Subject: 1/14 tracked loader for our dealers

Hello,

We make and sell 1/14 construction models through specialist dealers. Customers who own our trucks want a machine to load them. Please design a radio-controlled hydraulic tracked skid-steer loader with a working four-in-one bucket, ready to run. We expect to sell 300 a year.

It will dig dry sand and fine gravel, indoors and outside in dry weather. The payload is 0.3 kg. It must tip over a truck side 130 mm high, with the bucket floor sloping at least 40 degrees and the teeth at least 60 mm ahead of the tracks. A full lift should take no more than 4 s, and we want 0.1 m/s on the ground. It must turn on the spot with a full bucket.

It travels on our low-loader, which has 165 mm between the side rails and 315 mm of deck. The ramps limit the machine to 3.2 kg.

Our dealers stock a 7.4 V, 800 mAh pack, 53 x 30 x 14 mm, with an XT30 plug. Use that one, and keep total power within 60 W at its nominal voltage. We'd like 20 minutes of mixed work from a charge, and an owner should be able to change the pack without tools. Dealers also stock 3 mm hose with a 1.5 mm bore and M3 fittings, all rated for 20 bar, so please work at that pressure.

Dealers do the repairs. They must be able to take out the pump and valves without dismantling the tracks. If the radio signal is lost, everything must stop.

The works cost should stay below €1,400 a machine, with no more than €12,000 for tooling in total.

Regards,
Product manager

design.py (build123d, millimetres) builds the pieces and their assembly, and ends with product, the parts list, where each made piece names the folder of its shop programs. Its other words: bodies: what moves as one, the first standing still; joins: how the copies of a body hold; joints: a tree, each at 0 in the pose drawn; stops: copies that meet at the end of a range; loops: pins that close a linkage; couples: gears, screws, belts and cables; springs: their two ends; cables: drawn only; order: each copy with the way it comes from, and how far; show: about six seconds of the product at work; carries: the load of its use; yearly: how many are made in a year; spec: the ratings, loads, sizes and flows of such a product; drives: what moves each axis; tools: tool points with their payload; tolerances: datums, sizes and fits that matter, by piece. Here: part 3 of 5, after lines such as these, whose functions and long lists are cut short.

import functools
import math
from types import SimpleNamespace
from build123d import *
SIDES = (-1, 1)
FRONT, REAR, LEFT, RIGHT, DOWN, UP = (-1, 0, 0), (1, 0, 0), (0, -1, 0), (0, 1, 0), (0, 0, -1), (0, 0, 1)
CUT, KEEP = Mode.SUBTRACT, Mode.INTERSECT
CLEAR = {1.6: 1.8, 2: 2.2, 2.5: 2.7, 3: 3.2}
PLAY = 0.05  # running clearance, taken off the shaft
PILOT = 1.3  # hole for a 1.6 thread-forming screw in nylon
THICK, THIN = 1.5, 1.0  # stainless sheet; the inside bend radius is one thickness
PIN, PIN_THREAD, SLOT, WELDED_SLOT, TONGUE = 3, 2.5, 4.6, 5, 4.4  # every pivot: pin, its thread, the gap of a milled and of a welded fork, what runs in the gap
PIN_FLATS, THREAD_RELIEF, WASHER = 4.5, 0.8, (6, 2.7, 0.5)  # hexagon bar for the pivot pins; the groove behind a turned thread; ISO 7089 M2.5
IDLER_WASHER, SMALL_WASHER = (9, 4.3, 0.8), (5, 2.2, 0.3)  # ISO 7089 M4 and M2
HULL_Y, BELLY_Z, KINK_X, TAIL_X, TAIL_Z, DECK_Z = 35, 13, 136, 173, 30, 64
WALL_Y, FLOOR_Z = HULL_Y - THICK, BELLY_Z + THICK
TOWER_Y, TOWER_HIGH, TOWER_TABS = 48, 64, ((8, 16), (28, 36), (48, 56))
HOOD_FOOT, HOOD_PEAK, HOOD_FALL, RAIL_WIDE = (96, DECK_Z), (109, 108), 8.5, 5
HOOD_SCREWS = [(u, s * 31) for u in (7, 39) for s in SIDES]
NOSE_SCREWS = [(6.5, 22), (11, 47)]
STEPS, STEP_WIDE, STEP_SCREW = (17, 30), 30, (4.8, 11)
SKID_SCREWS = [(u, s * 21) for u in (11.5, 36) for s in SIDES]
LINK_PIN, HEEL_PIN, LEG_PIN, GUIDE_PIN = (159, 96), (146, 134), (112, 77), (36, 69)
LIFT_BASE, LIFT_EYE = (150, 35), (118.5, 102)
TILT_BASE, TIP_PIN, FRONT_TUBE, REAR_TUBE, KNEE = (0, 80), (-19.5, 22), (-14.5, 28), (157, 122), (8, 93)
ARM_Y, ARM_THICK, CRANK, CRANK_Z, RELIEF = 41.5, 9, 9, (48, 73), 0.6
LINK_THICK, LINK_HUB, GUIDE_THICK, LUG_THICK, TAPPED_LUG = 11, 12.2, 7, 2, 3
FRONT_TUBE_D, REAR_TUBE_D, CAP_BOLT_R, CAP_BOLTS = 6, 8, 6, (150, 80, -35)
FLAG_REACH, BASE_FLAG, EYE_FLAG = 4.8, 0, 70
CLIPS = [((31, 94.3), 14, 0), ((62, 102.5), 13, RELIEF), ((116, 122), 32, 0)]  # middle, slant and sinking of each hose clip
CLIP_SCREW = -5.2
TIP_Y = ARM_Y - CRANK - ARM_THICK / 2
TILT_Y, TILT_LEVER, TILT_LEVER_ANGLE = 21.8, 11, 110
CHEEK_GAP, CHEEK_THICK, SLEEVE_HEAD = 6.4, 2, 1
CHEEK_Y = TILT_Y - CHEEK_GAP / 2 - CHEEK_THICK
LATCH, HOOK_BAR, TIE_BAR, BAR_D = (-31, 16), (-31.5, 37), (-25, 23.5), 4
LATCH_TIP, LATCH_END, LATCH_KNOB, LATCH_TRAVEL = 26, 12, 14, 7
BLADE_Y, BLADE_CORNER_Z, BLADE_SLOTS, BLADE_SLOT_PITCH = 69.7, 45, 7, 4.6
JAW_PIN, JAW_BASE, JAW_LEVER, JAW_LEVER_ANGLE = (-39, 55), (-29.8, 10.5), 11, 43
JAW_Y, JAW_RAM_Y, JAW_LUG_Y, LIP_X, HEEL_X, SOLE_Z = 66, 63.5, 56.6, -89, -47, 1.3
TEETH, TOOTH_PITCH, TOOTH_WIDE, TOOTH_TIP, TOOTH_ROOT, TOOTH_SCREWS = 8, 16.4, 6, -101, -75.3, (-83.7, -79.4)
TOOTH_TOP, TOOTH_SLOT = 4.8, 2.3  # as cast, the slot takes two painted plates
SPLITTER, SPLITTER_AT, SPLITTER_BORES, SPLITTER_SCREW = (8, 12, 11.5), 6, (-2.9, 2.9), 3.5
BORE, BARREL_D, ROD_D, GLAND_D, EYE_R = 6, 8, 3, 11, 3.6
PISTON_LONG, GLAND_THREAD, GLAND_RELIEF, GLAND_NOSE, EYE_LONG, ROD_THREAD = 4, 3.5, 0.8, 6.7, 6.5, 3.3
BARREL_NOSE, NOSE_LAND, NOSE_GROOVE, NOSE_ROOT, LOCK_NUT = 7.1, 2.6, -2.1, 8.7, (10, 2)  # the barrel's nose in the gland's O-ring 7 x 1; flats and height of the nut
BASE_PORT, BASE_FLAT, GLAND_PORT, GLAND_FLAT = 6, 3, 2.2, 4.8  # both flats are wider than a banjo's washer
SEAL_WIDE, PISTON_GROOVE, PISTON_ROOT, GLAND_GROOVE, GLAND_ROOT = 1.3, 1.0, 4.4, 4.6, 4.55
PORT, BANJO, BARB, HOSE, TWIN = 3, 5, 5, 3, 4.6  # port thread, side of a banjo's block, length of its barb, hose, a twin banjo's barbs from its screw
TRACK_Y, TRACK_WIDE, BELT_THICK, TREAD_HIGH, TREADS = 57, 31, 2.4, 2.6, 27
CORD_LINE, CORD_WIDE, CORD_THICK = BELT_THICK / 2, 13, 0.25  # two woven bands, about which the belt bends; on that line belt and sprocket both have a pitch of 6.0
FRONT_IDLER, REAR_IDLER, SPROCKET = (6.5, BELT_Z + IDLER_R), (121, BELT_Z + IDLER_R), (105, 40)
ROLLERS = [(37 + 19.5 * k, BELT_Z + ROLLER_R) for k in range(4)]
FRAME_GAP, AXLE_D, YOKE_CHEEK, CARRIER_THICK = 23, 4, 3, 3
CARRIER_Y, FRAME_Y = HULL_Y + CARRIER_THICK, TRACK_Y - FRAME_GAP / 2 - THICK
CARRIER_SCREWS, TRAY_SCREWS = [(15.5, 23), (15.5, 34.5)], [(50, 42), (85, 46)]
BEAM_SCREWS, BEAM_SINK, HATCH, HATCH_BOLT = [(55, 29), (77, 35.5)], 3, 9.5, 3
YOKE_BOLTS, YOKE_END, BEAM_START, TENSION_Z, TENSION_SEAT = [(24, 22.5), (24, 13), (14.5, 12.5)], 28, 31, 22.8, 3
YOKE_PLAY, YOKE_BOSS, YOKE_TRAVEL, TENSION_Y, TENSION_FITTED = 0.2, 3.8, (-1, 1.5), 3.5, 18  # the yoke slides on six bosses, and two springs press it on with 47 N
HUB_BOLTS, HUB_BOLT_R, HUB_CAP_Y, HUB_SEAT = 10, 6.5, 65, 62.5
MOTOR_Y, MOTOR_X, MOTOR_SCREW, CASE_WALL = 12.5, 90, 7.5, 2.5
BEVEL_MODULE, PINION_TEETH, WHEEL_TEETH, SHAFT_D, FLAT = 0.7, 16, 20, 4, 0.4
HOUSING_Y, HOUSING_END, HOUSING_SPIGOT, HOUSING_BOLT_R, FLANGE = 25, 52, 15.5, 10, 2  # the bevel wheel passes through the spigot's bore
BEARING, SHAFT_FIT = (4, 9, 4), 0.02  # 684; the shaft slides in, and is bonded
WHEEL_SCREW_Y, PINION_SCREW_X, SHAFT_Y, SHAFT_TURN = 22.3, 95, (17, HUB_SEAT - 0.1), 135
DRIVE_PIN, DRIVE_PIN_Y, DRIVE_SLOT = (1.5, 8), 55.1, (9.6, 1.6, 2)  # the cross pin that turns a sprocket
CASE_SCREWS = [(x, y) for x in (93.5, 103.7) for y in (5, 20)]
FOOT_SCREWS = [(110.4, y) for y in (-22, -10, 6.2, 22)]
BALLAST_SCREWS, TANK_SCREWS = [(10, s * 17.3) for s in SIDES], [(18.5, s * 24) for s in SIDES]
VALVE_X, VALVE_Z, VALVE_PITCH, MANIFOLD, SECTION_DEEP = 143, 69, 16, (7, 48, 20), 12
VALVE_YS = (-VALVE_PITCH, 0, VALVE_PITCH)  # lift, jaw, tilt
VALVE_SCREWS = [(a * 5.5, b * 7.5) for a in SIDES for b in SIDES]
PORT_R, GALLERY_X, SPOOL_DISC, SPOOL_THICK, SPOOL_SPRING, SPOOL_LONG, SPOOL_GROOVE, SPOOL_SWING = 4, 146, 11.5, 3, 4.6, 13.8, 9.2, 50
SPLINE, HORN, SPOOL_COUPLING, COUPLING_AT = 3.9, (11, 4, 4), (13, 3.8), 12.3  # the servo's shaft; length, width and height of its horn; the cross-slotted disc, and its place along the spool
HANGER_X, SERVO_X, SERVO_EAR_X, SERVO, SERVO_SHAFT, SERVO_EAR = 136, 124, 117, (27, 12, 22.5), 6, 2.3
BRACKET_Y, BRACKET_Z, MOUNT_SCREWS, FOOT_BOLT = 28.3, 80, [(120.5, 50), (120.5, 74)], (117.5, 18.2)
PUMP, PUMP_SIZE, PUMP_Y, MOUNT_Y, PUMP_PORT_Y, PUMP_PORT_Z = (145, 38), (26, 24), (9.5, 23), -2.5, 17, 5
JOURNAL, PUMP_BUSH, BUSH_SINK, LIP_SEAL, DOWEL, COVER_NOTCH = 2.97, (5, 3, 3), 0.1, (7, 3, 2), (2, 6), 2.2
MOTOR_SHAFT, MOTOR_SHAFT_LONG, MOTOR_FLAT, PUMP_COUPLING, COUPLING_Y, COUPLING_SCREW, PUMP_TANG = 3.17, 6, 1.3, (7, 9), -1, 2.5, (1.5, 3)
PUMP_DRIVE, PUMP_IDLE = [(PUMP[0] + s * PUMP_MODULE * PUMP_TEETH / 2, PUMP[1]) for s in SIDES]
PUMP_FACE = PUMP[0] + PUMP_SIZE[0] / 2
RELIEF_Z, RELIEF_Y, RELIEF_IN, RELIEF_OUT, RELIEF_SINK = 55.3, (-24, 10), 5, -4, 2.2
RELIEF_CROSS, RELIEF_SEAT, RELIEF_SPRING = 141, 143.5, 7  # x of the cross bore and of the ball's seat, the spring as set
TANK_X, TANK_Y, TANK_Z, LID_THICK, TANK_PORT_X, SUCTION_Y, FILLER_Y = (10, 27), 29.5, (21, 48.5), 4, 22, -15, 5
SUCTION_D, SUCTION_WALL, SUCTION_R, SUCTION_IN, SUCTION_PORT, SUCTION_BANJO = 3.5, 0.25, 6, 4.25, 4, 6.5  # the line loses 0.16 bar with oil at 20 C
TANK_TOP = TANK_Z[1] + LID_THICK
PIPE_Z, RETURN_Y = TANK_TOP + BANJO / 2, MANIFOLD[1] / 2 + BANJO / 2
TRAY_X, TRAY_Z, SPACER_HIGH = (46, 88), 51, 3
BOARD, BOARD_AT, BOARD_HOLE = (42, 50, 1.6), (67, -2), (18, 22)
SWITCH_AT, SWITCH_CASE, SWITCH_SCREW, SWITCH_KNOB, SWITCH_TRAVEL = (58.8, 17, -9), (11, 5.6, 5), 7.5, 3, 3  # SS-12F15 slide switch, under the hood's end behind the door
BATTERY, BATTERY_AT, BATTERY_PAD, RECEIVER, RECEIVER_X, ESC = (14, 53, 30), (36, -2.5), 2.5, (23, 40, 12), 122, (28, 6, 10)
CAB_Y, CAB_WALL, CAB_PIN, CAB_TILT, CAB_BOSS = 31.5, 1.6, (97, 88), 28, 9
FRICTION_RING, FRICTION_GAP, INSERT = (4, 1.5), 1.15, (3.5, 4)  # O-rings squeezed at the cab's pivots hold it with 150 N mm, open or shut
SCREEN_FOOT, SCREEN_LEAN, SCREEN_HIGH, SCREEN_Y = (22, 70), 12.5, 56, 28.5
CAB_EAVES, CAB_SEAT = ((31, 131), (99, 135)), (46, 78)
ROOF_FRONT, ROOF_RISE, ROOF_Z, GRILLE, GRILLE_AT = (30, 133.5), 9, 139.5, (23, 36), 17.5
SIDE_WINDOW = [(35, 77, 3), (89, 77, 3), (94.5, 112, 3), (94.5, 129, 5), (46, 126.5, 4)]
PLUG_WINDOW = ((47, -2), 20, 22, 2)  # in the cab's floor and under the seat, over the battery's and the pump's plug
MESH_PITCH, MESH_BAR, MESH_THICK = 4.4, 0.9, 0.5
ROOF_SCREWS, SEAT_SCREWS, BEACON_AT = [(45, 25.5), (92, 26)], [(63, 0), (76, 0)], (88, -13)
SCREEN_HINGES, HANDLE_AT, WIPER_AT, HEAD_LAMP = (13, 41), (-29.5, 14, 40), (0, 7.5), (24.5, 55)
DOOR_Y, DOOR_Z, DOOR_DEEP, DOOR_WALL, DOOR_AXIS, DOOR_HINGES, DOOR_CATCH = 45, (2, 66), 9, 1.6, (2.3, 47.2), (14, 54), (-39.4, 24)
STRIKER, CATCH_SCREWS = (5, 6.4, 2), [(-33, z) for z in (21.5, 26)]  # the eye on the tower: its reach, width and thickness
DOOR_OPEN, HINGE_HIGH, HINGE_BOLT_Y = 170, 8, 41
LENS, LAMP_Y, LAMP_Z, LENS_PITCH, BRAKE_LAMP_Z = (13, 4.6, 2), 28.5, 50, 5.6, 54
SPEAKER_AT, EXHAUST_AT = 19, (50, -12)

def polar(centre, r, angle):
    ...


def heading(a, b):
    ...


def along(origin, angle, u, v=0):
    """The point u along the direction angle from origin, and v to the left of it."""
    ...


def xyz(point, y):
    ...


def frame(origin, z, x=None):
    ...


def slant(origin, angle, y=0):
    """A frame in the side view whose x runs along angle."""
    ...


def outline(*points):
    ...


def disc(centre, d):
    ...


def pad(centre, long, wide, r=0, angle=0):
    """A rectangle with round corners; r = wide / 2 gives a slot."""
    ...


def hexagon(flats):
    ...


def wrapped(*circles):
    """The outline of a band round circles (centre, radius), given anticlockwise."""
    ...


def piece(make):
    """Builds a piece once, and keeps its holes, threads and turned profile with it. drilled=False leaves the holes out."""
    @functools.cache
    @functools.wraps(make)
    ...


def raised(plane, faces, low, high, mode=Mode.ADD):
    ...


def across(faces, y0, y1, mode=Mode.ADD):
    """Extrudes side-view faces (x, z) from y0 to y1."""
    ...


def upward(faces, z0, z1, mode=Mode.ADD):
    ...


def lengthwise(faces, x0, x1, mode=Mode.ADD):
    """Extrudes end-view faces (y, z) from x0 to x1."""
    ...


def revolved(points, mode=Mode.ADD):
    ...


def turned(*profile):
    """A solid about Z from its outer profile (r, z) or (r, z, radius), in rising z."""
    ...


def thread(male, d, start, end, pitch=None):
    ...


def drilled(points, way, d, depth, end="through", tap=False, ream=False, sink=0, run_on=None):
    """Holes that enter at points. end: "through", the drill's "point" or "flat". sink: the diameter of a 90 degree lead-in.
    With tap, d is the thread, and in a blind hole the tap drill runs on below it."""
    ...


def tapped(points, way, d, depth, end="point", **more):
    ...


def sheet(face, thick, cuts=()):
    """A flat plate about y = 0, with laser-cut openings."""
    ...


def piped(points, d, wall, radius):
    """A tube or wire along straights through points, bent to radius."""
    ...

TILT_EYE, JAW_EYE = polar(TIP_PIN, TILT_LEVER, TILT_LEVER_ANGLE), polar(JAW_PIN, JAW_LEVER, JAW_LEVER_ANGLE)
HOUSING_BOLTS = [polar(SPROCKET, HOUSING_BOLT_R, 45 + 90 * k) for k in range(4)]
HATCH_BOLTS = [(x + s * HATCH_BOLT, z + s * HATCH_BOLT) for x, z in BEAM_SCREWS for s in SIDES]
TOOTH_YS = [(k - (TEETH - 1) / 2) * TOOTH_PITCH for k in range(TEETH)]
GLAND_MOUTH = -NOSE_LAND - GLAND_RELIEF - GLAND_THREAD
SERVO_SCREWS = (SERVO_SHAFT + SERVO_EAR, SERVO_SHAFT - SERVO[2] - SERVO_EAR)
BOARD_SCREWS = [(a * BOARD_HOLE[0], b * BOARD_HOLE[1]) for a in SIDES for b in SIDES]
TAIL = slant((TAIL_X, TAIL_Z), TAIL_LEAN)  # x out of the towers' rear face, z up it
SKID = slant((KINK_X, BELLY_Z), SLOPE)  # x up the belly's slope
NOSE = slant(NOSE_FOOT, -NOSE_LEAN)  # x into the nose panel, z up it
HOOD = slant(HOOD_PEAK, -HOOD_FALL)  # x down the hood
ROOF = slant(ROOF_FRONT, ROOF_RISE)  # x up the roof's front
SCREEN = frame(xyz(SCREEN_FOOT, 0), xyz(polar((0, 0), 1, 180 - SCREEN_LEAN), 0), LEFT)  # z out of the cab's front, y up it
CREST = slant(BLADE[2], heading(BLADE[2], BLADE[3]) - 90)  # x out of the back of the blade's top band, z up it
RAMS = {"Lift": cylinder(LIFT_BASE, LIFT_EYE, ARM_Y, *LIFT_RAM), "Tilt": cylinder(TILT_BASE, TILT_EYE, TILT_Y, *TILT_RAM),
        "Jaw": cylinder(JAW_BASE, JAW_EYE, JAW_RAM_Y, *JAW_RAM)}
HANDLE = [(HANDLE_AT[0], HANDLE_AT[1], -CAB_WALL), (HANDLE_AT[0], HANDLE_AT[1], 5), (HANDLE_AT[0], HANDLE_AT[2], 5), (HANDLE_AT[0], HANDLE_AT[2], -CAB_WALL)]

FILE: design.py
@piece
def make_control_board():
    with BuildPart() as board:
        upward(pad((0, 0), BOARD[0], BOARD[1], 2), 0, BOARD[2])
        upward([disc(p, CLEAR[2]) for p in BOARD_SCREWS], 0, BOARD[2], CUT)
    return board.part


# ---------------------------------------------------------------- cab, hood and door

def cab_outline(inset=0):
    """The cab from the side; with inset, the room inside, which is open at the top."""
    foot, brow = along(SCREEN_FOOT, 90 - SCREEN_LEAN, 0, -inset), along(SCREEN_FOOT, 90 - SCREEN_LEAN, SCREEN_HIGH + 4.5, -inset)
    (fx, fz), (rx, rz) = CAB_EAVES
    top = [(rx - inset, rz + 2), (brow[0], rz + 2)] if inset else [(rx, rz), (fx, fz), (fx, fz - 0.9)]
    return outline((foot[0], DECK_Z + 2 + inset), (93 - inset, DECK_Z + 2 + inset), (97 - inset, 80), *top, brow, foot)


def screen_outline(inset=0):
    y, top = SCREEN_Y - inset, SCREEN_HIGH + 1.5 - inset
    return outline(*[(s * u, v, 2) for s in (1, -1) for u, v in [(y - 3, 1 + inset), (y, 5 + inset), (y, top - 9), (y - 12, top)][::s]])


def head_lamp_outline(s, grow=0):
    return outline(*[(s * u, v, 0.8 + grow) for u, v in ((17.6 - 3 * grow, 59.4 + grow), (29.6 + grow, 50.4 - 2 * grow), (29.6 + grow, 59.4 + grow))])


def mesh_outline(grow):
    return Face(outline(*SIDE_WINDOW).outer_wire().offset_2d(grow))


def eaves_z(x):
    (fx, fz), (rx, rz) = CAB_EAVES
    return fz + (rz - fz) * (x - fx) / (rx - fx)


@piece
def make_cab():
    front, inside = Plane(SCREEN), CAB_Y - CAB_WALL
    with BuildPart() as cab:
        across(cab_outline(), -CAB_Y, CAB_Y)
        across(cab_outline(CAB_WALL), -inside, inside, CUT)
        across(outline((CAB_SEAT[0] - CAB_WALL, DECK_Z + 3), (92, DECK_Z + 3), (95.5, CAB_SEAT[1]), (CAB_SEAT[0] - CAB_WALL, CAB_SEAT[1], 2)), -inside, inside)
        across(outline((CAB_SEAT[0], DECK_Z), (100, DECK_Z), (100, CAB_SEAT[1] - CAB_WALL), (CAB_SEAT[0], CAB_SEAT[1] - CAB_WALL)), -inside, inside, CUT)  # room for the board's plugs
        for s in SIDES:
            across(disc(CAB_PIN, CAB_BOSS), s * 26, s * (WALL_Y - 0.3))
            across(disc(CAB_PIN, FRICTION_RING[0] + 2 * FRICTION_RING[1] + 0.2), s * (WALL_Y - FRICTION_GAP), s * WALL_Y, CUT)
            across(disc(CAB_PIN, INSERT[0]), s * (WALL_Y - FRICTION_GAP - INSERT[1] - 0.8), s * WALL_Y, CUT)
            across(pad((52, DECK_Z + 2), 8, 4), s * inside, s * HULL_Y)  # foot on the hull's wall
            for x, y in ROOF_SCREWS:
                upward(pad((x, s * (y + inside - 2.2) / 2), 4.6, inside - y + 2.8), eaves_z(x) - 5, eaves_z(x) - 0.2)
            across(outline(*SIDE_WINDOW), s * inside, s * CAB_Y, CUT)
            across(mesh_outline(1.6), s * (CAB_Y - MESH_THICK), s * CAB_Y, CUT)
            raised(front, disc((s * HEAD_LAMP[0], HEAD_LAMP[1] + 1.6), 5.4), -5.4, -1)
            raised(front, head_lamp_outline(s, 0.1), -0.7, 0.1, CUT)
            raised(front, disc((s * HEAD_LAMP[0], HEAD_LAMP[1] + 1.6), 3.1), -6, 0, CUT)
        raised(front, screen_outline(4), -CAB_WALL - 0.01, 0, CUT)
        lengthwise(pad((0, 120), 44, 18, 4), 94, 101, CUT)
        raised(front, [pad((SCREEN_Y - 1, v), 5.6, 8.4, 1) for v in SCREEN_HINGES], -5, -1)
        raised(front, [disc(p, PILOT) for p in SCREEN_SCREWS] + [disc(p[:2], 1.1) for p in HANDLE[::3]], -5, 0, CUT)
        upward([disc((x, s * y), PILOT) for x, y in ROOF_SCREWS for s in SIDES], 120, 140, CUT)
        upward([disc(p, 2) for p in SEAT_SCREWS] + [disc((90, -24), 5), pad(*PLUG_WINDOW)], DECK_Z, CAB_SEAT[1] + 1, CUT)
    return cab.part


SCREEN_SCREWS = [(SCREEN_Y - 2, v + s * 2.2) for v in SCREEN_HINGES for s in SIDES]
GRILLE_SCREWS = [(GRILLE_AT + a * (GRILLE[0] / 2 - 1.8), b * (GRILLE[1] / 2 - 1.8)) for a in SIDES for b in SIDES]


@piece
def make_roof():
    crown = (ROOF_FRONT[0] + (ROOF_Z - ROOF_FRONT[1]) / math.tan(math.radians(ROOF_RISE)), ROOF_Z)
    half, (fx, rx) = CAB_Y + 0.4, (ROOF_FRONT[0], CAB_EAVES[1][0] + 1)
    with BuildPart() as roof:
        across(outline((fx, eaves_z(fx)), (rx, eaves_z(rx)), (rx, ROOF_Z, 3), (*crown, 60), (*ROOF_FRONT, 2)), -half, half)
        sides = roof.faces().filter_by(Axis.Y)
        fillet([e for e in sides.edges() if e.center().Z > eaves_z(e.center().X) + 0.2], 1.8)
        for y in (-16, 0, 16):
            loft([Pos(0, 0, ROOF_Z - 1.6) * pad((81, y), 32, 8.4, 2), Pos(0, 0, ROOF_Z + 0.5) * pad((82, y), 26, 4.6, 1)], ruled=True)
        raised(Plane(ROOF), [pad((GRILLE_AT, 0), GRILLE[0] - 3, GRILLE[1] - 7.5, 2), *[disc(p, PILOT) for p in GRILLE_SCREWS]], -9, 0, CUT)
        for x, y in ROOF_SCREWS:
            upward([disc((x, s * y), 2) for s in SIDES], 128, 142, CUT)
            upward([disc((x, s * y), 5.4) for s in SIDES], eaves_z(x) + 2, 142, CUT)
        upward(disc(BEACON_AT, 9), ROOF_Z - 1, ROOF_Z + 2.5)
        upward(disc(BEACON_AT, 4), 128, 145, CUT)
        upward(disc(BEACON_AT, 7.1), ROOF_Z + 1.5, 145, CUT)
    return roof.part


@piece
def make_side_mesh():
    window, hole = outline(*SIDE_WINDOW), MESH_PITCH - MESH_BAR
    cells = [window.intersect(pad((36.4 + i * MESH_PITCH, 78.8 + j * MESH_PITCH), hole, hole)) for i in range(14) for j in range(12)]
    cells = [face for cell in cells if cell for face in cell.faces() if face.area > 3.5]
    with BuildPart() as mesh:
        sheet(mesh_outline(1.4), MESH_THICK, cells)
    return mesh.part


@piece
def make_roof_grille():
    with BuildPart() as grille:
        upward(pad((GRILLE_AT, 0), *GRILLE, 2), 0, MESH_THICK)
        upward([pad((GRILLE_AT + (i - 2) * 4, (j - 3) * 4.1), 3.1, 3.2) for i in range(5) for j in range(7)] + [disc(p, CLEAR[1.6]) for p in GRILLE_SCREWS], 0, MESH_THICK, CUT)
    return grille.part


@piece
def make_windscreen():
    """Screwed on through its hinge leaves; it doesn't swing open"""
    with BuildPart() as screen:
        upward(screen_outline(), 0, THIN)
        upward([disc(p, CLEAR[1.6]) for p in SCREEN_SCREWS] + [disc(WIPER_AT, 1.8)], 0, THIN, CUT)
    return screen.part


@piece
def make_screen_hinge():
    with BuildPart() as hinge:
        upward(pad((-0.6, 0), 5.4, 8.2, 0.8), 0, MESH_THICK)
        upward([disc((0, s * 2.2), CLEAR[1.6]) for s in SIDES], 0, MESH_THICK, CUT)
    return hinge.part


@piece
def make_wiper():
    with BuildPart() as wiper:
        upward([disc((0, 0), 4), pad(polar((0, 0), 14, 60), 28, 1.4, 0.7, 60), pad((14.2, 27), 30, 1.2, 0.6, 92)], 0, MESH_THICK)
        upward(disc((0, 0), CLEAR[1.6]), 0, MESH_THICK, CUT)
    return wiper.part


@piece
def make_grab_handle():
    with BuildPart() as handle:
        piped(HANDLE, 1, 0, 2)
    return handle.part


@piece
def make_head_lens():
    with BuildPart() as lens:
        upward(head_lamp_outline(1), -THIN / 2, THIN / 2)
    return lens.part


@piece
def make_seat():
    """Seat, consoles, control sticks and lap bar in one."""
    z = CAB_SEAT[1]
    with BuildPart() as seat:
        across(outline((50, z), (86, z), (92.5, 118, 3), (85.5, 119.5, 3), (78, z + 8, 4), (50, z + 10, 4)), -14, 14)
        lengthwise(outline((-15, z), (15, z), (15, 108, 8), (8, 121, 4), (-8, 121, 4), (-15, 108, 8)), 45, 95, KEEP)
        for s in SIDES:
            across(outline((50, z), (82, z), (82, z + 16, 2), (58, z + 16, 2), (50, z + 11, 2)), s * 13, s * 21)
            add(Pos(56, s * 17.5, z + 13) * Solid.make_cylinder(1, 10))
            add(Pos(56, s * 17.5, z + 24) * Solid.make_sphere(2.3))
        piped([(76, -18, z + 15), (76, -18, z + 22), (64, -18, z + 22), (64, 18, z + 22), (76, 18, z + 22), (76, 18, z + 15)], 2.4, 0, 3)
        upward([disc(p, PILOT) for p in SEAT_SCREWS] + [pad(*PLUG_WINDOW)], z, z + 4, CUT)
    return seat.part


@piece
def make_beacon():
    with BuildPart() as beacon:
        turned((3.5, 0), (3.5, 9.5, 2.5), (0, 9.5))
        drilled((0, 0, 0), UP, 4, 6, "point")
    return beacon.part


@piece
def make_hood():
    """In the HOOD frame."""
    half, (u, y, z) = WALL_Y - 0.3, SWITCH_AT
    with BuildPart() as hood:
        upward(pad((31, 0), 58, 2 * half, 2), 0, 1.6)
        loft([Pos(0, 0, 1.5) * pad((SPEAKER_AT + 2, 0), 34, 56, 3), Pos(0, 0, 4.4) * pad((SPEAKER_AT + 2, 0), 30, 52, 2)], ruled=True)
        upward(pad((SPEAKER_AT + 2, 0), 27, 48, 1.5), 0, 2.8, CUT)
        upward([pad((SPEAKER_AT + 2 + 3 * k, s * 12), 21, 1.4, 0.7, 90) for k in range(-4, 5) for s in SIDES], 0, 5, CUT)
        upward([pad((50, 12 + 4.5 * k), 11, 1.6, 0.8) for k in range(3)] + [disc(p, 2) for p in HOOD_SCREWS] + [disc(EXHAUST_AT, 4.1)], 0, 5, CUT)
        lengthwise(outline((y - 11, 0), (y - 11, z - 4.5, 2), (y + 11, z - 4.5, 2), (y + 11, 0)), u - 3, u)  # carries the switch
        lengthwise([pad((y, z), SWITCH_CASE[0] + 0.4, SWITCH_CASE[1] + 0.4), *[disc((y + s * SWITCH_SCREW, z), PILOT) for s in SIDES]], u - 3, u, CUT)
    return hood.part


@piece
def make_exhaust():
    with BuildPart() as exhaust:
        piped([(0, 0, 0), (0, 0, 9), (5, 0, 11.5)], 5.6, 0.9, 3.4)
        upward(disc((0, 0), 7.6), 0, 1.6)
        upward(disc((0, 0), 4), -1.6, 0)
    return exhaust.part


LENSES = [(s * (LAMP_Y + t * LENS_PITCH / 2), LAMP_Z, 90) for t in (1, -1) for s in SIDES] + [(0, BRAKE_LAMP_Z, 0)]
LIT_LENSES = LENSES[:2] + LENSES[4:]

@piece
def make_door():
    """In the TAIL frame."""
    low, high = DOOR_Z
    middle, face = (low + high) / 2, DOOR_DEEP + 1
    with BuildPart() as door:
        lengthwise(pad((0, middle), 2 * DOOR_Y, high - low, 4), 0.3, DOOR_DEEP)
        fillet(door.edges().group_by(Axis.X)[-1], 3.2)
        for centre, wide, tall in (((0, 23), 82, 22), ((-LAMP_Y, LAMP_Z), 16, 20), ((LAMP_Y, LAMP_Z), 16, 20), ((0, BRAKE_LAMP_Z), 18, 9.4)):
            loft([Plane.YZ.offset(DOOR_DEEP - 0.1) * pad(centre, wide, tall, 2.6), Plane.YZ.offset(face) * pad(centre, wide - 2.4, tall - 2.4, 1.4)], ruled=True)
        lengthwise(pad((0, middle), 2 * (DOOR_Y - 2), high - low - 4, 3), 0, DOOR_DEEP - DOOR_WALL, CUT)
        lengthwise([disc(lens[:2], 5.4) for lens in LIT_LENSES], 4.4, DOOR_DEEP)
        lengthwise([pad((s * LAMP_Y, LAMP_Z), LENS_PITCH + LENS[1] + 2, LENS[0] + 2, 2) for s in SIDES] + [pad((0, BRAKE_LAMP_Z), LENS[0] + 2, LENS[1] + 2, 2)], face, face + 0.6)  # bezels
        lengthwise([pad((y, z), LENS[0] + 0.2, LENS[1] + 0.2, 1.1, angle) for y, z, angle in LENSES], face - 1.2, face + 1, CUT)
        lengthwise([disc(lens[:2], 3.1) for lens in LIT_LENSES], 0, face, CUT)
        across(pad((0, DOOR_CATCH[1] + 2.5), 9, 9, 1.5), -DOOR_Y - 1, 2.5 - DOOR_Y, CUT)  # for a fingernail
        lengthwise([disc(p, 2) for p in CATCH_SCREWS], 0, face, CUT)
        for z in DOOR_HINGES:
            upward(wrapped((DOOR_AXIS, 2), ((DOOR_AXIS[0] + 1.2, DOOR_Y - 0.8), 1.2)), z - HINGE_HIGH, z + HINGE_HIGH)
            upward(pad((0, DOOR_Y), 9.6, 16), z - HINGE_HIGH / 2 - 0.2, z + HINGE_HIGH / 2 + 0.2, CUT)
        upward(disc(DOOR_AXIS, 1.7), low, high, CUT)
    return door.part


@piece
def make_door_hinge():
    with BuildPart() as hinge:
        upward(outline((0, HINGE_BOLT_Y - 2.2), (1.8, HINGE_BOLT_Y - 2.2), (1.8, DOOR_AXIS[1] - 3.6, 1.1), (4.3, DOOR_AXIS[1] - 1.4, 1.5),
                       (4.3, DOOR_AXIS[1] + 2, 1.9), (0, DOOR_AXIS[1] + 2)), -HINGE_HIGH / 2, HINGE_HIGH / 2)
        drilled((*DOOR_AXIS, HINGE_HIGH / 2), DOWN, 1.55, HINGE_HIGH)
        drilled([(0, HINGE_BOLT_Y, s * 2) for s in SIDES], REAR, CLEAR[1.6], 1.8)
    return hinge.part


@piece
def make_door_striker():
    reach, wide, thick = STRIKER
    with BuildPart() as striker:
        upward(outline((0, -wide / 2), (reach, -wide / 2, 2), (reach, wide / 2, 2), (0, wide / 2)), -thick / 2, thick / 2)
        upward(disc((reach / 2, 0), 2), -thick, thick, CUT)
    return striker.part


@piece
def make_door_catch():
    """In the TAIL frame, screwed inside the door."""
    (y, z), back = DOOR_CATCH, DOOR_DEEP - DOOR_WALL
    with BuildPart() as catch:
        lengthwise(pad((y + 2.9, z), 12.4, 10, 1), STRIKER[0], back)
        lengthwise(pad((CATCH_SCREWS[0][0], z), 5, 10, 1), 3, back)
        lengthwise([disc(DOOR_CATCH, 4.1), *[disc(p, PILOT) for p in CATCH_SCREWS]], 0, back, CUT)
    return catch.part


@piece
def make_tail_lens():
    with BuildPart() as lens:
        upward(pad((0, 0), LENS[0], LENS[1], 1), 0, LENS[2])
    return lens.part


# ---------------------------------------------------------------- bought parts

CAP_HEAD = {2: (3.8, 2, 1.5), 2.5: (4.5, 2.5, 2), 3: (5.5, 3, 2.5)}  # ISO 4762: diameter, height, key
BUTTON_HEAD = {2: (3.8, 1.2, 1.3), 2.5: (4.7, 1.4, 1.5)}  # ISO 7380
HEX_HEAD = {1.6: (2.4, 1.1), 2: (4, 1.4), 2.5: (5, 1.7)}  # across flats, height; the 1.6 is a small-headed scale bolt
NUT = {1.6: (3.2, 1.3), 2: (4, 1.6), 2.5: (5, 2)}  # ISO 4032


def shank(d, long, top=0):
    return [(0, -long), (0.38 * d, -long), (d / 2, 0.12 * d - long), (d / 2, top)]


def cross_recess(z):
    upward([pad((0, 0), 1.9, 0.45, 0, a) for a in (0, 90)], z - 0.6, z, CUT)


@piece
def make_screw(kind, d, long):
    with BuildPart() as screw:
        if kind in ("cap", "button"):
            head, high, key = (CAP_HEAD if kind == "cap" else BUTTON_HEAD)[d]
            crown = [(head / 2, 0.9 * high), (0.46 * head, high)] if kind == "cap" else [(head / 2, 0.15 * high), (0.4 * head, 0.72 * high), (0.22 * head, high)]
            revolved([*shank(d, long), (head / 2, 0), *crown, (0, high)])
            upward(hexagon(key), 0.45 * high, high, CUT)
        elif kind in ("hex", "forming"):
            revolved([*shank(d, long), (0, 0)])
            upward(hexagon(HEX_HEAD[d][0]), 0, HEX_HEAD[d][1])
        elif kind == "sunk":  # DIN 965
            revolved([*shank(d, long, -0.8), (1.5, -0.1), (1.5, 0), (0, 0)])
            cross_recess(0)
        else:  # ISO 4026
            revolved([*shank(d, long), (0, 0)])
            upward(hexagon(d / 2), -1.17, 0, CUT)
        thread(True, d, (0, 0, -0.8 * (kind == "sunk")), (0, 0, -long), -0.5 if kind == "forming" else None)
    return screw.part


@piece
def make_nut(d):
    with BuildPart() as nut:
        upward(hexagon(NUT[d][0]), 0, NUT[d][1])
        drilled((0, 0, 0), UP, d, NUT[d][1])
    return nut.part


@piece
def make_ring(outer, inner, long):
    """Bearing rings, spacers, magnets, dowels and coil springs."""
    with BuildPart() as ring:
        upward(disc((0, 0), outer), 0, long)
        if inner:
            upward(disc((0, 0), inner), 0, long, CUT)
    return ring.part


@piece
def make_o_ring(bore, cord):
    with BuildPart() as ring:
        Torus((bore + cord) / 2, cord / 2)
    return ring.part


@piece
def make_lip_seal():
    """Its open side, toward the oil, is up."""
    r, lip, long = LIP_SEAL[0] / 2, LIP_SEAL[1] / 2 - 0.15, LIP_SEAL[2]
    with BuildPart() as ring:
        revolved([(lip + 0.4, 0), (r, 0), (r, long), (r - 0.6, long), (r - 0.6, 0.7), (lip + 0.8, 0.7), (lip + 0.7, long - 0.2), (lip + 0.3, long - 0.2), (lip, long - 0.6)])
    return ring.part


@piece
def make_lock_nut():
    flats, high = LOCK_NUT
    with BuildPart() as nut:
        upward(hexagon(flats), 0, high)
        tapped((0, 0, 0), UP, BARREL_D, high, "through")
    return nut.part


@piece
def make_insert():
    with BuildPart() as insert:
        upward(disc((0, 0), INSERT[0]), -INSERT[1], 0)
        tapped((0, 0, 0), DOWN, PIN_THREAD, INSERT[1], "through")
    return insert.part


@piece
def make_ball():
    with BuildPart() as steel:
        Sphere(1.5)
    return steel.part


def port_stud():
    thread(True, PORT, (0, 0, 0), (0, 0, -2.4))
    upward(disc((0, 0), PORT), -2.4, 0)


def hose_tail(plane, start):
    """Barb and spring collar for a 3 x 1.5 hose."""
    raised(plane, disc((0, 0), 2.6), start - 0.5, start + 1)
    raised(plane, disc((0, 0), 3.8), start + 1, start + BARB)
    raised(plane, disc((0, 0), HOSE), start + 2, start + BARB, CUT)


@piece
def make_banjo():
    """Swivel elbow: it seats at z = 0, and its hose leaves along +x."""
    side = Plane((0, 0, BANJO / 2), z_dir=REAR)
    with BuildPart() as banjo:
        port_stud()
        upward(pad((0, 0), BANJO, BANJO, 0.6), 0, BANJO)
        upward(hexagon(4.2), BANJO, BANJO + 1.8)
        hose_tail(side, BANJO / 2)
        upward(disc((0, 0), 1.4), -3, BANJO / 2 + 0.9, CUT)
        raised(side, disc((0, 0), 1.3), 0, BANJO, CUT)
    return banjo.part


@piece
def make_hose_nipple():
    with BuildPart() as nipple:
        port_stud()
        upward(hexagon(4.2), 0, 1.8)
        hose_tail(Plane.XY, 1.8)
        upward(disc((0, 0), 1.4), -3, 6, CUT)
    return nipple.part


@piece
def make_twin_banjo():
    """Two barbs on one eye; it stands still while the banjo screw is tightened."""
    with BuildPart() as twin:
        upward(pad((0, 0), 2 * TWIN + 4.4, BANJO + 0.6, 1), 0, BANJO)
        for s in SIDES:
            hose_tail(Plane((s * TWIN, 0, 0)), BANJO)
            upward(disc((s * TWIN, 0), 1.3), 2, BANJO + BARB, CUT)
        upward([pad((0, 0), 2 * TWIN + 1.6, 1.6, 0.8), disc((0, 0), PORT + 0.9)], 1.4, BANJO - 1.4, CUT)
        upward(disc((0, 0), PORT + 0.05), 0, BANJO, CUT)
    return twin.part


@piece
def make_pipe_eye(port, block, pipe, pipe_in):
    side = Plane((0, 0, block / 2), z_dir=REAR)
    with BuildPart() as eye:
        upward(pad((0, 0), block, block, 0.6), 0, block)
        raised(side, disc((0, 0), pipe + 1.2), 2, pipe_in + 3)
        raised(side, disc((0, 0), pipe + 0.1), pipe_in, pipe_in + 3, CUT)
        raised(side, disc((0, 0), port - 1.2), 0, pipe_in, CUT)
        upward(disc((0, 0), port + 0.05), 0, block, CUT)
        upward(disc((0, 0), (port + block) / 2 - 0.1), 1.4, block - 1.4, CUT)
    return eye.part


@piece
def make_banjo_screw(port, block):
    bore, long = port - 1.6, block + 0.8 * port
    with BuildPart() as screw:
        revolved([*shank(port, long), (block / 2, 0), (block / 2, 1.8), (0, 1.8)])
        upward(pad((0, 0), block + 1, 0.6), 1, 2, CUT)
        upward(disc((0, 0), bore), -long, (bore - block) / 2 + 0.2, CUT)
        lengthwise(disc((0, -block / 2), bore - 0.2), -port, port, CUT)
        thread(True, port, (0, 0, 0.6 - block), (0, 0, -long))
    return screw.part


@piece
def make_strainer():
    r, bore = SUCTION_PORT / 2, SUCTION_PORT / 2 - 0.6
    with BuildPart() as strainer:
        revolved([(bore, 2.6), (r, 2.6), (r, 0), (r + 0.8, 0), (r + 0.8, -2), (r, -2), (r, -10), (3, -10), (3, -18), (bore, -18)])
        thread(True, SUCTION_PORT, (0, 0, 0), (0, 0, 2.6))
    return strainer.part


@piece
def make_servo():
    """Micro servo: the spline stands on z = 0, the case lies toward -x."""
    deep, wide, long = SERVO
    middle, ears = (SERVO_SHAFT - long / 2, 0), SERVO_EAR_X - SERVO_X
    with BuildPart() as servo:
        upward(pad(middle, long, wide, 1.6), -deep, 0)
        upward(pad(middle, long + 4 * SERVO_EAR, wide, 1.6), ears - 2, ears)
        upward([disc((x, 0), CLEAR[2]) for x in SERVO_SCREWS], ears - 2, ears, CUT)
        drilled((0, 0, 0), DOWN, 3.95, 4, "flat")
    return servo.part


@piece
def make_servo_horn():
    """The servo's output: its spline, with the two-armed horn screwed on."""
    long, wide, high = HORN
    with BuildPart() as horn:
        upward(disc((0, 0), SPLINE), -3.9, 0.3)
        upward(disc((0, 0), 6), 0.3, high - 1.5)
        upward(pad((0, 0), long, wide, 1.5), high - 1.5, high)
    return horn.part


@piece
def make_switch():
    """Its flange bears at z = 0."""
    long, wide, deep = SWITCH_CASE
    with BuildPart() as switch:
        upward(pad((0, 0), 2 * SWITCH_SCREW + 4.5, wide, 1), 0, 0.5)
        upward(pad((0, 0), long, wide), -deep, 0)
        upward([pad((3 * k, 0), 0.5, 1.5) for k in (-1, 0, 1)], -deep - 3, -deep)
        upward([pad((0, 0), SWITCH_KNOB + SWITCH_TRAVEL, SWITCH_KNOB + 0.1), *[disc((s * SWITCH_SCREW, 0), CLEAR[1.6]) for s in SIDES]], -2, 0.5, CUT)
    return switch.part


@piece
def make_switch_slider():
    with BuildPart() as slider:
        upward(pad((0, 0), SWITCH_KNOB, SWITCH_KNOB, 0.3), -1.95, 5.5)
    return slider.part


@piece
def make_battery():
    long, wide, high = BATTERY
    with BuildPart() as battery:
        upward(pad((0, 0), long, wide, 1.5), 0, high)
        lengthwise(pad((-6, high + 7), 14, 18, 3), -5, -4.4)  # pull tab
        upward(pad((-2, 18), 4, 10), high, high + 6)  # balance plug, on a lead too short to draw
    return battery.part


@piece
def make_case(long, wide, high):
    """The receiver, the pump's speed controller and the battery's pad."""
    with BuildPart() as case:
        upward(pad((0, 0), long, wide, 1.5), 0, high)
    return case.part


@piece
def make_speaker():
    with BuildPart() as speaker:
        revolved([(0, -4.5), (5, -4.5), (5, -3), (10, -1.5), (10, 0), (8.6, 0), (3, -1.2), (0, -0.6)])
    return speaker.part


@piece
def make_led():
    with BuildPart() as led:
        revolved([(0, 0), (1.9, 0), (1.9, 1), (1.5, 1), (1.5, 5.16, 1.45), (0, 5.16)])
        upward([pad((s * 1.25, 0), 0.5, 0.5) for s in SIDES], -4, 0)
    return led.part


# ---------------------------------------------------------------- where the copies stand

def both(y, place=Pos()):
    return [Pos(0, s * y, 0) * place for s in SIDES]


def outward(points, y, turn=0):
    """Frames on both sides, y from the middle, whose z points away from it; x points along the angle turn."""
    points = points if isinstance(points, list) else [points]
    return [frame(xyz(p, s * y), (0, s, 0), xyz(polar((0, 0), 1, turn), 0)) for s in SIDES for p in points]


def inward(points, y):
    return [place * Rot(180, 0, 0) for place in outward(points, y)]


def on(places, *offsets):
    return [place * offset for place in places for offset in offsets]


def under(points, z):
    return [frame((x, y, z), DOWN) for x, y in points]


HERE, OUTER_PLATE, TOWER_FACE, ARM_FACE = [Pos()], TRACK_Y + FRAME_GAP / 2 + THICK, TOWER_Y + THICK, ARM_Y + ARM_THICK / 2
RAM_AT = [frame(xyz(r.base, s * r.y), xyz(polar((0, 0), 1, r.angle), 0), xyz(polar((0, 0), 1, r.angle - 90), 0)) for r in RAMS.values() for s in SIDES]
RAM_OF = [(kind, ram, s) for kind, ram in RAMS.items() for s in SIDES]
GLAND_AT = [place * Pos(0, 0, ram.floor) * Rot(0, 0, 180 * (kind == "Tilt")) for place, (kind, ram, s) in zip(RAM_AT, RAM_OF)]
EYE_AT = [place * Pos(0, 0, ram.shut + ram.out) * Rot(180, 0, 0) for place, (kind, ram, s) in zip(RAM_AT, RAM_OF)]
PISTON_AT = [place * Pos(0, 0, ram.shut + ram.out - EYE_LONG - ram.rod - PISTON_LONG) for place, (kind, ram, s) in zip(RAM_AT, RAM_OF)]
BASE_BARB = {"Lift": lambda s: UP, "Tilt": lambda s: DOWN, "Jaw": lambda s: (0, -s, 0)}
GLAND_BARB = {"Lift": lambda s: DOWN, "Tilt": lambda s: (0, s, 0), "Jaw": lambda s: (0, -s, 0)}
SHAFT_AT, MOTOR_AT = outward(SPROCKET, 0, SHAFT_TURN), [frame((MOTOR_X, s * MOTOR_Y, SPROCKET[1]), REAR, UP) for s in SIDES]
BEARING_AT = on(SHAFT_AT, Pos(0, 0, HOUSING_Y), Pos(0, 0, HOUSING_END - BEARING[2]))
VALVE_AT = [Pos(VALVE_X, y, VALVE_Z) for y in VALVE_YS]
SPOOL_AT = on(VALVE_AT, frame((0, 0, 0), FRONT, UP))
SERVO_AT = [frame((SERVO_X, y, VALVE_Z), REAR, UP) for y in VALVE_YS]
PORT_AT = [frame((VALVE_X + MANIFOLD[0], y + s * PORT_R, VALVE_Z), REAR, UP) for y in VALVE_YS for s in SIDES]
PUMP_MOTOR_AT = [frame(xyz(PUMP_DRIVE, MOUNT_Y), RIGHT, UP)]
COUPLING_FRAME, TWIN_AT = frame(xyz(PUMP_DRIVE, COUPLING_Y), RIGHT, REAR), PORT_AT[:2] + PORT_AT[4:]
SWITCH_FRAME = HOOD * frame(SWITCH_AT, REAR, RIGHT)
RELIEF_BALL = RELIEF_SEAT + 0.7
SUCTION_EYE_AT = [frame((TANK_PORT_X, SUCTION_Y, TANK_TOP), UP, LEFT), frame((PUMP_FACE, PUMP_PORT_Y, PUMP[1] - PUMP_PORT_Z), REAR, LEFT)]
PIPE_EYE_AT = [frame((PUMP_FACE, PUMP_PORT_Y, PUMP[1] + PUMP_PORT_Z), REAR, UP), frame((PUMP_FACE, RELIEF_IN, RELIEF_Z), REAR, RIGHT),
               frame((GALLERY_X, MANIFOLD[1] / 2, VALVE_Z - PORT_R), RIGHT, FRONT), frame((TANK_PORT_X, RETURN_Y, TANK_TOP), UP, REAR)]
KNEE_AT = both(ARM_Y - ARM_THICK / 2 - 3.5, Pos(xyz(KNEE, 0)))
CLIP_AT = [frame(xyz(at, s * (ARM_Y - ARM_THICK / 2 + sunk)), (0, -s, 0), xyz(polar((0, 0), s, angle), 0)) for s in SIDES for at, angle, sunk in CLIPS]
SPLITTER_FRAME = CREST * Pos(0, 0, SPLITTER_AT)
BOARD_FRAME = Pos(*BOARD_AT, TRAY_Z + THIN + SPACER_HIGH)
LENS_AT = [TAIL * frame((DOOR_DEEP - 0.2, y, z), REAR, UP if angle else RIGHT) for y, z, angle in LENSES]
TOOTH_TOPS = [(x, y) for y in TOOTH_YS for x in TOOTH_SCREWS]

AT = {
    "Belly": HERE, "Hull side": both(HULL_Y - THICK / 2), "Window lining": both(HULL_Y - THICK / 2), "Tower side": both(TOWER_Y + THICK / 2),
    "Left tower back": [Pos(0, -ARM_Y, 0) * TAIL], "Right tower back": [Pos(0, ARM_Y, 0) * TAIL],
    "Left fender": [Pos(0, -HULL_Y, 0)], "Right fender": [Pos(0, HULL_Y, 0)],
    "Inner guide lug": both(ARM_Y - (WELDED_SLOT + TAPPED_LUG) / 2), "Outer guide lug": both(ARM_Y + (WELDED_SLOT + LUG_THICK) / 2),
    "Hood rail": both(WALL_Y - RAIL_WIDE / 2), "Door striker": [TAIL * Pos(0, *DOOR_CATCH)],
    "Lift boss": outward(LIFT_BASE, HULL_Y) + inward(LIFT_BASE, TOWER_Y), "Tower ring": outward(LINK_PIN, TOWER_FACE),
    "Nose panel": [NOSE], "Nose bolt": outward(NOSE_SCREWS, HULL_Y), "Nose nut": inward(NOSE_SCREWS, WALL_Y - 0.1 - THIN), "Step": [NOSE * Pos(0, 0, z) for z in STEPS],
    "Step bolt": [NOSE * frame((-THIN, s * STEP_SCREW[1], z + STEP_SCREW[0]), FRONT) for z in STEPS for s in SIDES],
    "Step nut": [NOSE * frame((THIN, s * STEP_SCREW[1], z + STEP_SCREW[0]), REAR) for z in STEPS for s in SIDES],
    "Skid plate": [SKID], "Skid bolt": [SKID * frame((u, y, -1.4), DOWN) for u, y in SKID_SCREWS],
    "Belly screw": under(BALLAST_SCREWS + FOOT_SCREWS + [(x, s * y) for s in SIDES for x, y in CASE_SCREWS], BELLY_Z),

    "Track": both(TRACK_Y), "Track cord": on(both(TRACK_Y), *both((TRACK_WIDE - CORD_WIDE) / 2)),
    "Carrier": both(HULL_Y + CARRIER_THICK / 2), "Carrier bolt": outward(CARRIER_SCREWS + TRAY_SCREWS, CARRIER_Y),
    "Carrier nut": inward(CARRIER_SCREWS, WALL_Y), "Idler washer": outward(FRONT_IDLER, TRACK_Y - FRAME_GAP / 2 + YOKE_CHEEK) + inward(FRONT_IDLER, TRACK_Y + FRAME_GAP / 2 - YOKE_CHEEK),
    "Frame spacer": both((CARRIER_Y + FRAME_Y) / 2), "Inner frame plate": both(FRAME_Y + THICK / 2), "Frame beam": both(TRACK_Y),
    "Beam screw": outward(BEAM_SCREWS, TRACK_Y + FRAME_GAP / 2 - BEAM_SINK), "Outer frame plate": both(OUTER_PLATE - THICK / 2),
    "Axle": outward(ROLLERS + [REAR_IDLER], TRACK_Y), "Axle bolt": outward(ROLLERS + [REAR_IDLER], OUTER_PLATE) + inward(ROLLERS + [REAR_IDLER], FRAME_Y),
    "Roller": outward(ROLLERS, TRACK_Y), "Rear idler": outward(REAR_IDLER, TRACK_Y), "Front idler": outward(FRONT_IDLER, TRACK_Y),
    "Idler yoke": both(TRACK_Y), "Idler axle": outward(FRONT_IDLER, TRACK_Y), "Tension spring": on(both(TRACK_Y), *both(TENSION_Y, frame((YOKE_END - TENSION_SEAT, 0, TENSION_Z), REAR))),
    "Idler cover": both(OUTER_PLATE + (YOKE_PLAY + THIN) / 2), "Yoke bolt": outward(YOKE_BOLTS, OUTER_PLATE + YOKE_PLAY / 2 + THIN),
    "Hatch": [Pos(xyz(p, s * (OUTER_PLATE + THIN / 2))) for s in SIDES for p in BEAM_SCREWS], "Cover bolt": outward(HATCH_BOLTS, OUTER_PLATE + THIN),

    "Left gear case": HERE, "Right gear case": HERE, "Gearmotor": MOTOR_AT, "Gearmotor shaft": MOTOR_AT,
    "Motor screw": on(MOTOR_AT, *[Pos(0, s * MOTOR_SCREW, CASE_WALL) for s in SIDES]),
    "Bevel pinion": on(MOTOR_AT, Pos(0, 0, SPROCKET[0] - MOTOR_X) * Rot(180, 0, 0)), "Bevel wheel": on(SHAFT_AT, Pos(0, 0, MOTOR_Y)),
    "Pinion set screw": on(MOTOR_AT, frame((SHAFT_D / 2 - FLAT + 3, 0, PINION_SCREW_X - MOTOR_X), REAR)),
    "Wheel set screw": on(SHAFT_AT, frame((SHAFT_D / 2 - FLAT + 4, 0, WHEEL_SCREW_Y), REAR)),
    "Axle housing": outward(SPROCKET, 0), "Housing screw": outward(HOUSING_BOLTS, CARRIER_Y + FLANGE),
    "Bearing outer ring": BEARING_AT, "Bearing inner ring": BEARING_AT, "Sprocket shaft": SHAFT_AT,
    "Shaft spacer": on(SHAFT_AT, Pos(0, 0, HOUSING_END)), "Sprocket": on(SHAFT_AT, Pos(0, 0, TRACK_Y)),
    "Drive pin": on(SHAFT_AT, frame((-DRIVE_PIN[1] / 2, 0, DRIVE_PIN_Y), REAR)), "Sprocket washer": on(SHAFT_AT, Pos(0, 0, HUB_SEAT)),
    "Sprocket screw": on(SHAFT_AT, Pos(0, 0, HUB_SEAT + SMALL_WASHER[2])), "Hub cap": on(SHAFT_AT, Pos(0, 0, HUB_CAP_Y)),
    "Hub bolt": on(SHAFT_AT, *[Pos(*polar((0, 0), HUB_BOLT_R, 360 / HUB_BOLTS * k), HUB_CAP_Y + 1.5) for k in range(HUB_BOLTS)]),

    "Left rear link": [Pos(0, -ARM_Y, 0)], "Right rear link": [Pos(0, ARM_Y, 0)], "Rear tube": [frame(xyz(REAR_TUBE, 0), RIGHT)],
    "Tube cap": both(ARM_Y + (LINK_THICK + THIN) / 2, Pos(xyz(REAR_TUBE, 0))), "Rear tube screw": outward(REAR_TUBE, ARM_Y + LINK_THICK / 2 + THIN),
    "Cap bolt": outward([polar(REAR_TUBE, CAP_BOLT_R, a) for a in CAP_BOLTS], ARM_Y + LINK_THICK / 2 + THIN),
    "Link pin": outward(LINK_PIN, TOWER_FACE + 1), "Link set screw": both(ARM_Y, frame((LINK_PIN[0] + (PIN - PLAY) / 2 + 3, 0, LINK_PIN[1]), REAR)),
    "Guide link": both(ARM_Y, slant(GUIDE_PIN, heading(GUIDE_PIN, LEG_PIN))), "Guide pin": outward(GUIDE_PIN, ARM_Y + WELDED_SLOT / 2 + LUG_THICK),
    "Left arm": [Pos(0, -ARM_Y, 0)], "Right arm": [Pos(0, ARM_Y, 0)], "Heel pin": outward(HEEL_PIN, ARM_Y + LINK_HUB / 2), "Leg pin": outward(LEG_PIN, ARM_FACE),
    "Front tube": [frame(xyz(FRONT_TUBE, 0), RIGHT)], "Front tube screw": outward(FRONT_TUBE, TIP_Y + ARM_THICK - 2.5),
    "Lift base pin": outward(LIFT_BASE, TOWER_FACE), "Lift eye pin": outward(LIFT_EYE, ARM_FACE),
    "Pin flag": outward(LIFT_BASE, TOWER_FACE, BASE_FLAG) + outward(LIFT_EYE, ARM_FACE, EYE_FLAG),
    "Flag bolt": outward(polar(LIFT_BASE, FLAG_REACH, BASE_FLAG), TOWER_FACE + THIN) + outward(polar(LIFT_EYE, FLAG_REACH, EYE_FLAG), ARM_FACE + THIN),
    "Tilt stud": outward(TILT_BASE, 0), "Stud screw": outward(TILT_BASE, ARM_FACE - 2.5), "Stud nut": inward(TILT_BASE, TILT_Y - SLOT / 2 - WASHER[2]),
    "Pin washer": inward(TILT_BASE, TILT_Y - SLOT / 2) + inward(TILT_EYE, TILT_Y + CHEEK_GAP / 2) + inward(JAW_PIN, JAW_Y),
    "Knee block": KNEE_AT, "Knee screw": outward(KNEE, ARM_FACE - 2),
    "Knee banjo": [place * frame((-4.5, 0, 6.5), FRONT, (0, s, 0)) for place, s in zip(KNEE_AT, SIDES)], "Knee nipple": on(KNEE_AT, frame((4.5, 0, 6.5), REAR)),
    "Hose clip": CLIP_AT, "Clip bolt": on(CLIP_AT, Pos(0, CLIP_SCREW, 2.6)),

    "Lift barrel": RAM_AT[:2], "Tilt barrel": RAM_AT[2:4], "Jaw barrel": RAM_AT[4:], "Gland": GLAND_AT, "Piston": PISTON_AT, "Rod eye": EYE_AT,
    "Lift rod": on(PISTON_AT[:2], Pos(0, 0, PISTON_LONG)), "Tilt rod": on(PISTON_AT[2:4], Pos(0, 0, PISTON_LONG)), "Jaw rod": on(PISTON_AT[4:], Pos(0, 0, PISTON_LONG)),
    "Piston seal": on(PISTON_AT, Pos(0, 0, PISTON_GROOVE + SEAL_WIDE / 2)), "Rod seal": on(GLAND_AT, Pos(0, 0, GLAND_GROOVE + SEAL_WIDE / 2)),
    "Gland seal": on(GLAND_AT, Pos(0, 0, NOSE_GROOVE + SEAL_WIDE / 2)), "Lock nut": on(GLAND_AT, Pos(0, 0, GLAND_MOUTH - LOCK_NUT[1])),
    "Base banjo": [place * frame((BASE_FLAT, 0, BASE_PORT), REAR, BASE_BARB[kind](s)) for place, (kind, ram, s) in zip(RAM_AT, RAM_OF)],
    "Gland banjo": [place * frame((GLAND_FLAT, 0, GLAND_PORT), REAR, GLAND_BARB[kind](s)) for place, (kind, ram, s) in zip(GLAND_AT, RAM_OF)],

    "Inner cheek": both(CHEEK_Y + CHEEK_THICK / 2), "Outer cheek": both(TILT_Y + (CHEEK_GAP + CHEEK_THICK) / 2),
    "Coupler bar": [frame(xyz(p, 0), RIGHT) for p in (HOOK_BAR, TIE_BAR)], "Latch tube": [frame(xyz(LATCH, 0), RIGHT, DOWN)],
    "Latch bolt": outward(LATCH, 0, -90), "Latch knob": on(outward(LATCH, 0, -90), frame((3.1, 0, LATCH_KNOB), REAR)),
    "Latch spring": [frame(xyz(LATCH, -LATCH_END), RIGHT)], "Cheek spacer": outward(TIP_PIN, TILT_Y - CHEEK_GAP / 2), "Tip sleeve": outward(TIP_PIN, 0),
    "Tip washer": outward(TIP_PIN, TILT_Y + CHEEK_GAP / 2 + CHEEK_THICK), "Tip screw": outward(TIP_PIN, TIP_Y + ARM_THICK + 0.1 + SLEEVE_HEAD),
    "Sleeve washer": inward(TIP_PIN, CHEEK_Y), "Tip nut": inward(TIP_PIN, CHEEK_Y - SMALL_WASHER[2]), "Tilt pin": inward(TILT_EYE, CHEEK_Y),

    "Blade": HERE, "Blade sole": HERE, "Blade end": both(BLADE_Y + THICK / 2), "Ram lug": both(JAW_LUG_Y + THICK / 2), "Latch lug": both(TILT_Y), "Bucket hook": both(12),
    "Ram spacer": outward(JAW_BASE, JAW_LUG_Y + THICK) + inward(JAW_BASE, BLADE_Y), "Jaw base pin": outward(JAW_BASE, BLADE_Y + THICK),
    "Hinge spacer": inward(JAW_PIN, BLADE_Y), "Jaw hinge pin": outward(JAW_PIN, BLADE_Y + THICK + 0.2), "Jaw eye pin": inward(JAW_EYE, JAW_Y - WELDED_SLOT - THICK),
    "Jaw nut": inward(JAW_BASE, JAW_LUG_Y) + inward(JAW_PIN, JAW_Y - WASHER[2]) + outward(JAW_EYE, JAW_Y + THICK),
    "Wear plate": [Pos(0, 0, SOLE_Z)], "Jaw floor": [Pos(0, 0, SOLE_Z + THIN)], "Jaw side": both(JAW_Y + THICK / 2), "Jaw web": both(JAW_RAM_Y),
    "Jaw ear": both(JAW_Y - WELDED_SLOT - THICK / 2), "Side cutter": both(JAW_Y + THICK + THIN / 2),
    "Tooth": [Pos(0, y, 0) for y in TOOTH_YS], "Tooth screw": under(TOOTH_TOPS, 0), "Tooth nut": [Pos(x, y, TOOTH_TOP) for x, y in TOOTH_TOPS],
    "Splitter": [SPLITTER_FRAME], "Splitter bolt": [SPLITTER_FRAME * frame((-THICK, s * SPLITTER_SCREW, 0), FRONT) for s in SIDES],
    "Splitter nipple": [SPLITTER_FRAME * frame((SPLITTER[0] - 3.2, s * SPLITTER[1] / 2, z), (0, s, 0)) for s in SIDES for z in SPLITTER_BORES],
    "Splitter banjo": [SPLITTER_FRAME * frame((SPLITTER[0], 0, z), REAR, (0, s, 0)) for s, z in zip(SIDES, SPLITTER_BORES)],

    "Manifold": VALVE_AT[1:2], "Valve section": VALVE_AT, "Spool": SPOOL_AT, "Spool seal": on(SPOOL_AT, Pos(0, 0, SPOOL_GROOVE + SEAL_WIDE / 2)),

    "Spool spring": on(SPOOL_AT, Pos(0, 0, SPOOL_THICK)), "Section seal": on(SPOOL_AT, Pos(0, 0, 0.4)), "Valve screw": on(VALVE_AT, *[frame((MANIFOLD[0] - 2.2, y, z), REAR) for y, z in VALVE_SCREWS]),
    "Twin banjo": TWIN_AT, "Valve nipple": PORT_AT[2:4] + [frame((PUMP_FACE, RELIEF_OUT, RELIEF_Z), REAR)],
    "Gallery plug": [frame((GALLERY_X, -MANIFOLD[1] / 2, VALVE_Z + s * PORT_R), LEFT) for s in SIDES] + [frame((RELIEF_CROSS, RELIEF_Y[1], RELIEF_Z), RIGHT)],
    "Pressure banjo": [frame((GALLERY_X, MANIFOLD[1] / 2, VALVE_Z + PORT_R), RIGHT, REAR)],
    "Servo mount": HERE, "Servo": SERVO_AT, "Servo spline": SERVO_AT, "Spool coupling": on(SPOOL_AT, Pos(0, 0, COUPLING_AT)),
    "Servo screw": [frame((SERVO_EAR_X - 2, y, VALVE_Z + z), FRONT) for y in VALVE_YS for z in SERVO_SCREWS],
    "Valve bracket": HERE, "Bracket foot": HERE, "Bracket screw": outward([*MOUNT_SCREWS, FOOT_BOLT], BRACKET_Y + THICK),
    "Hanger screw": [Pos(HANGER_X, y, BRACKET_Z + THICK) for y in VALVE_YS],
    "Relief block": HERE, "Relief screw": under([(HANGER_X, y) for y in VALVE_YS[:2]], 2 * RELIEF_Z - VALVE_Z + MANIFOLD[2] / 2 + RELIEF_SINK),
    "Relief seal": [Pos(GALLERY_X, VALVE_YS[0], VALVE_Z - MANIFOLD[2] / 2 - 0.4)], "Relief ball": [Pos(RELIEF_BALL, VALVE_YS[0], RELIEF_Z)],
    "Relief spring": [frame((RELIEF_BALL + 1.05, VALVE_YS[0], RELIEF_Z), REAR)], "Relief adjuster": [frame((RELIEF_BALL + 1.05 + RELIEF_SPRING + 4, VALVE_YS[0], RELIEF_Z), REAR)],
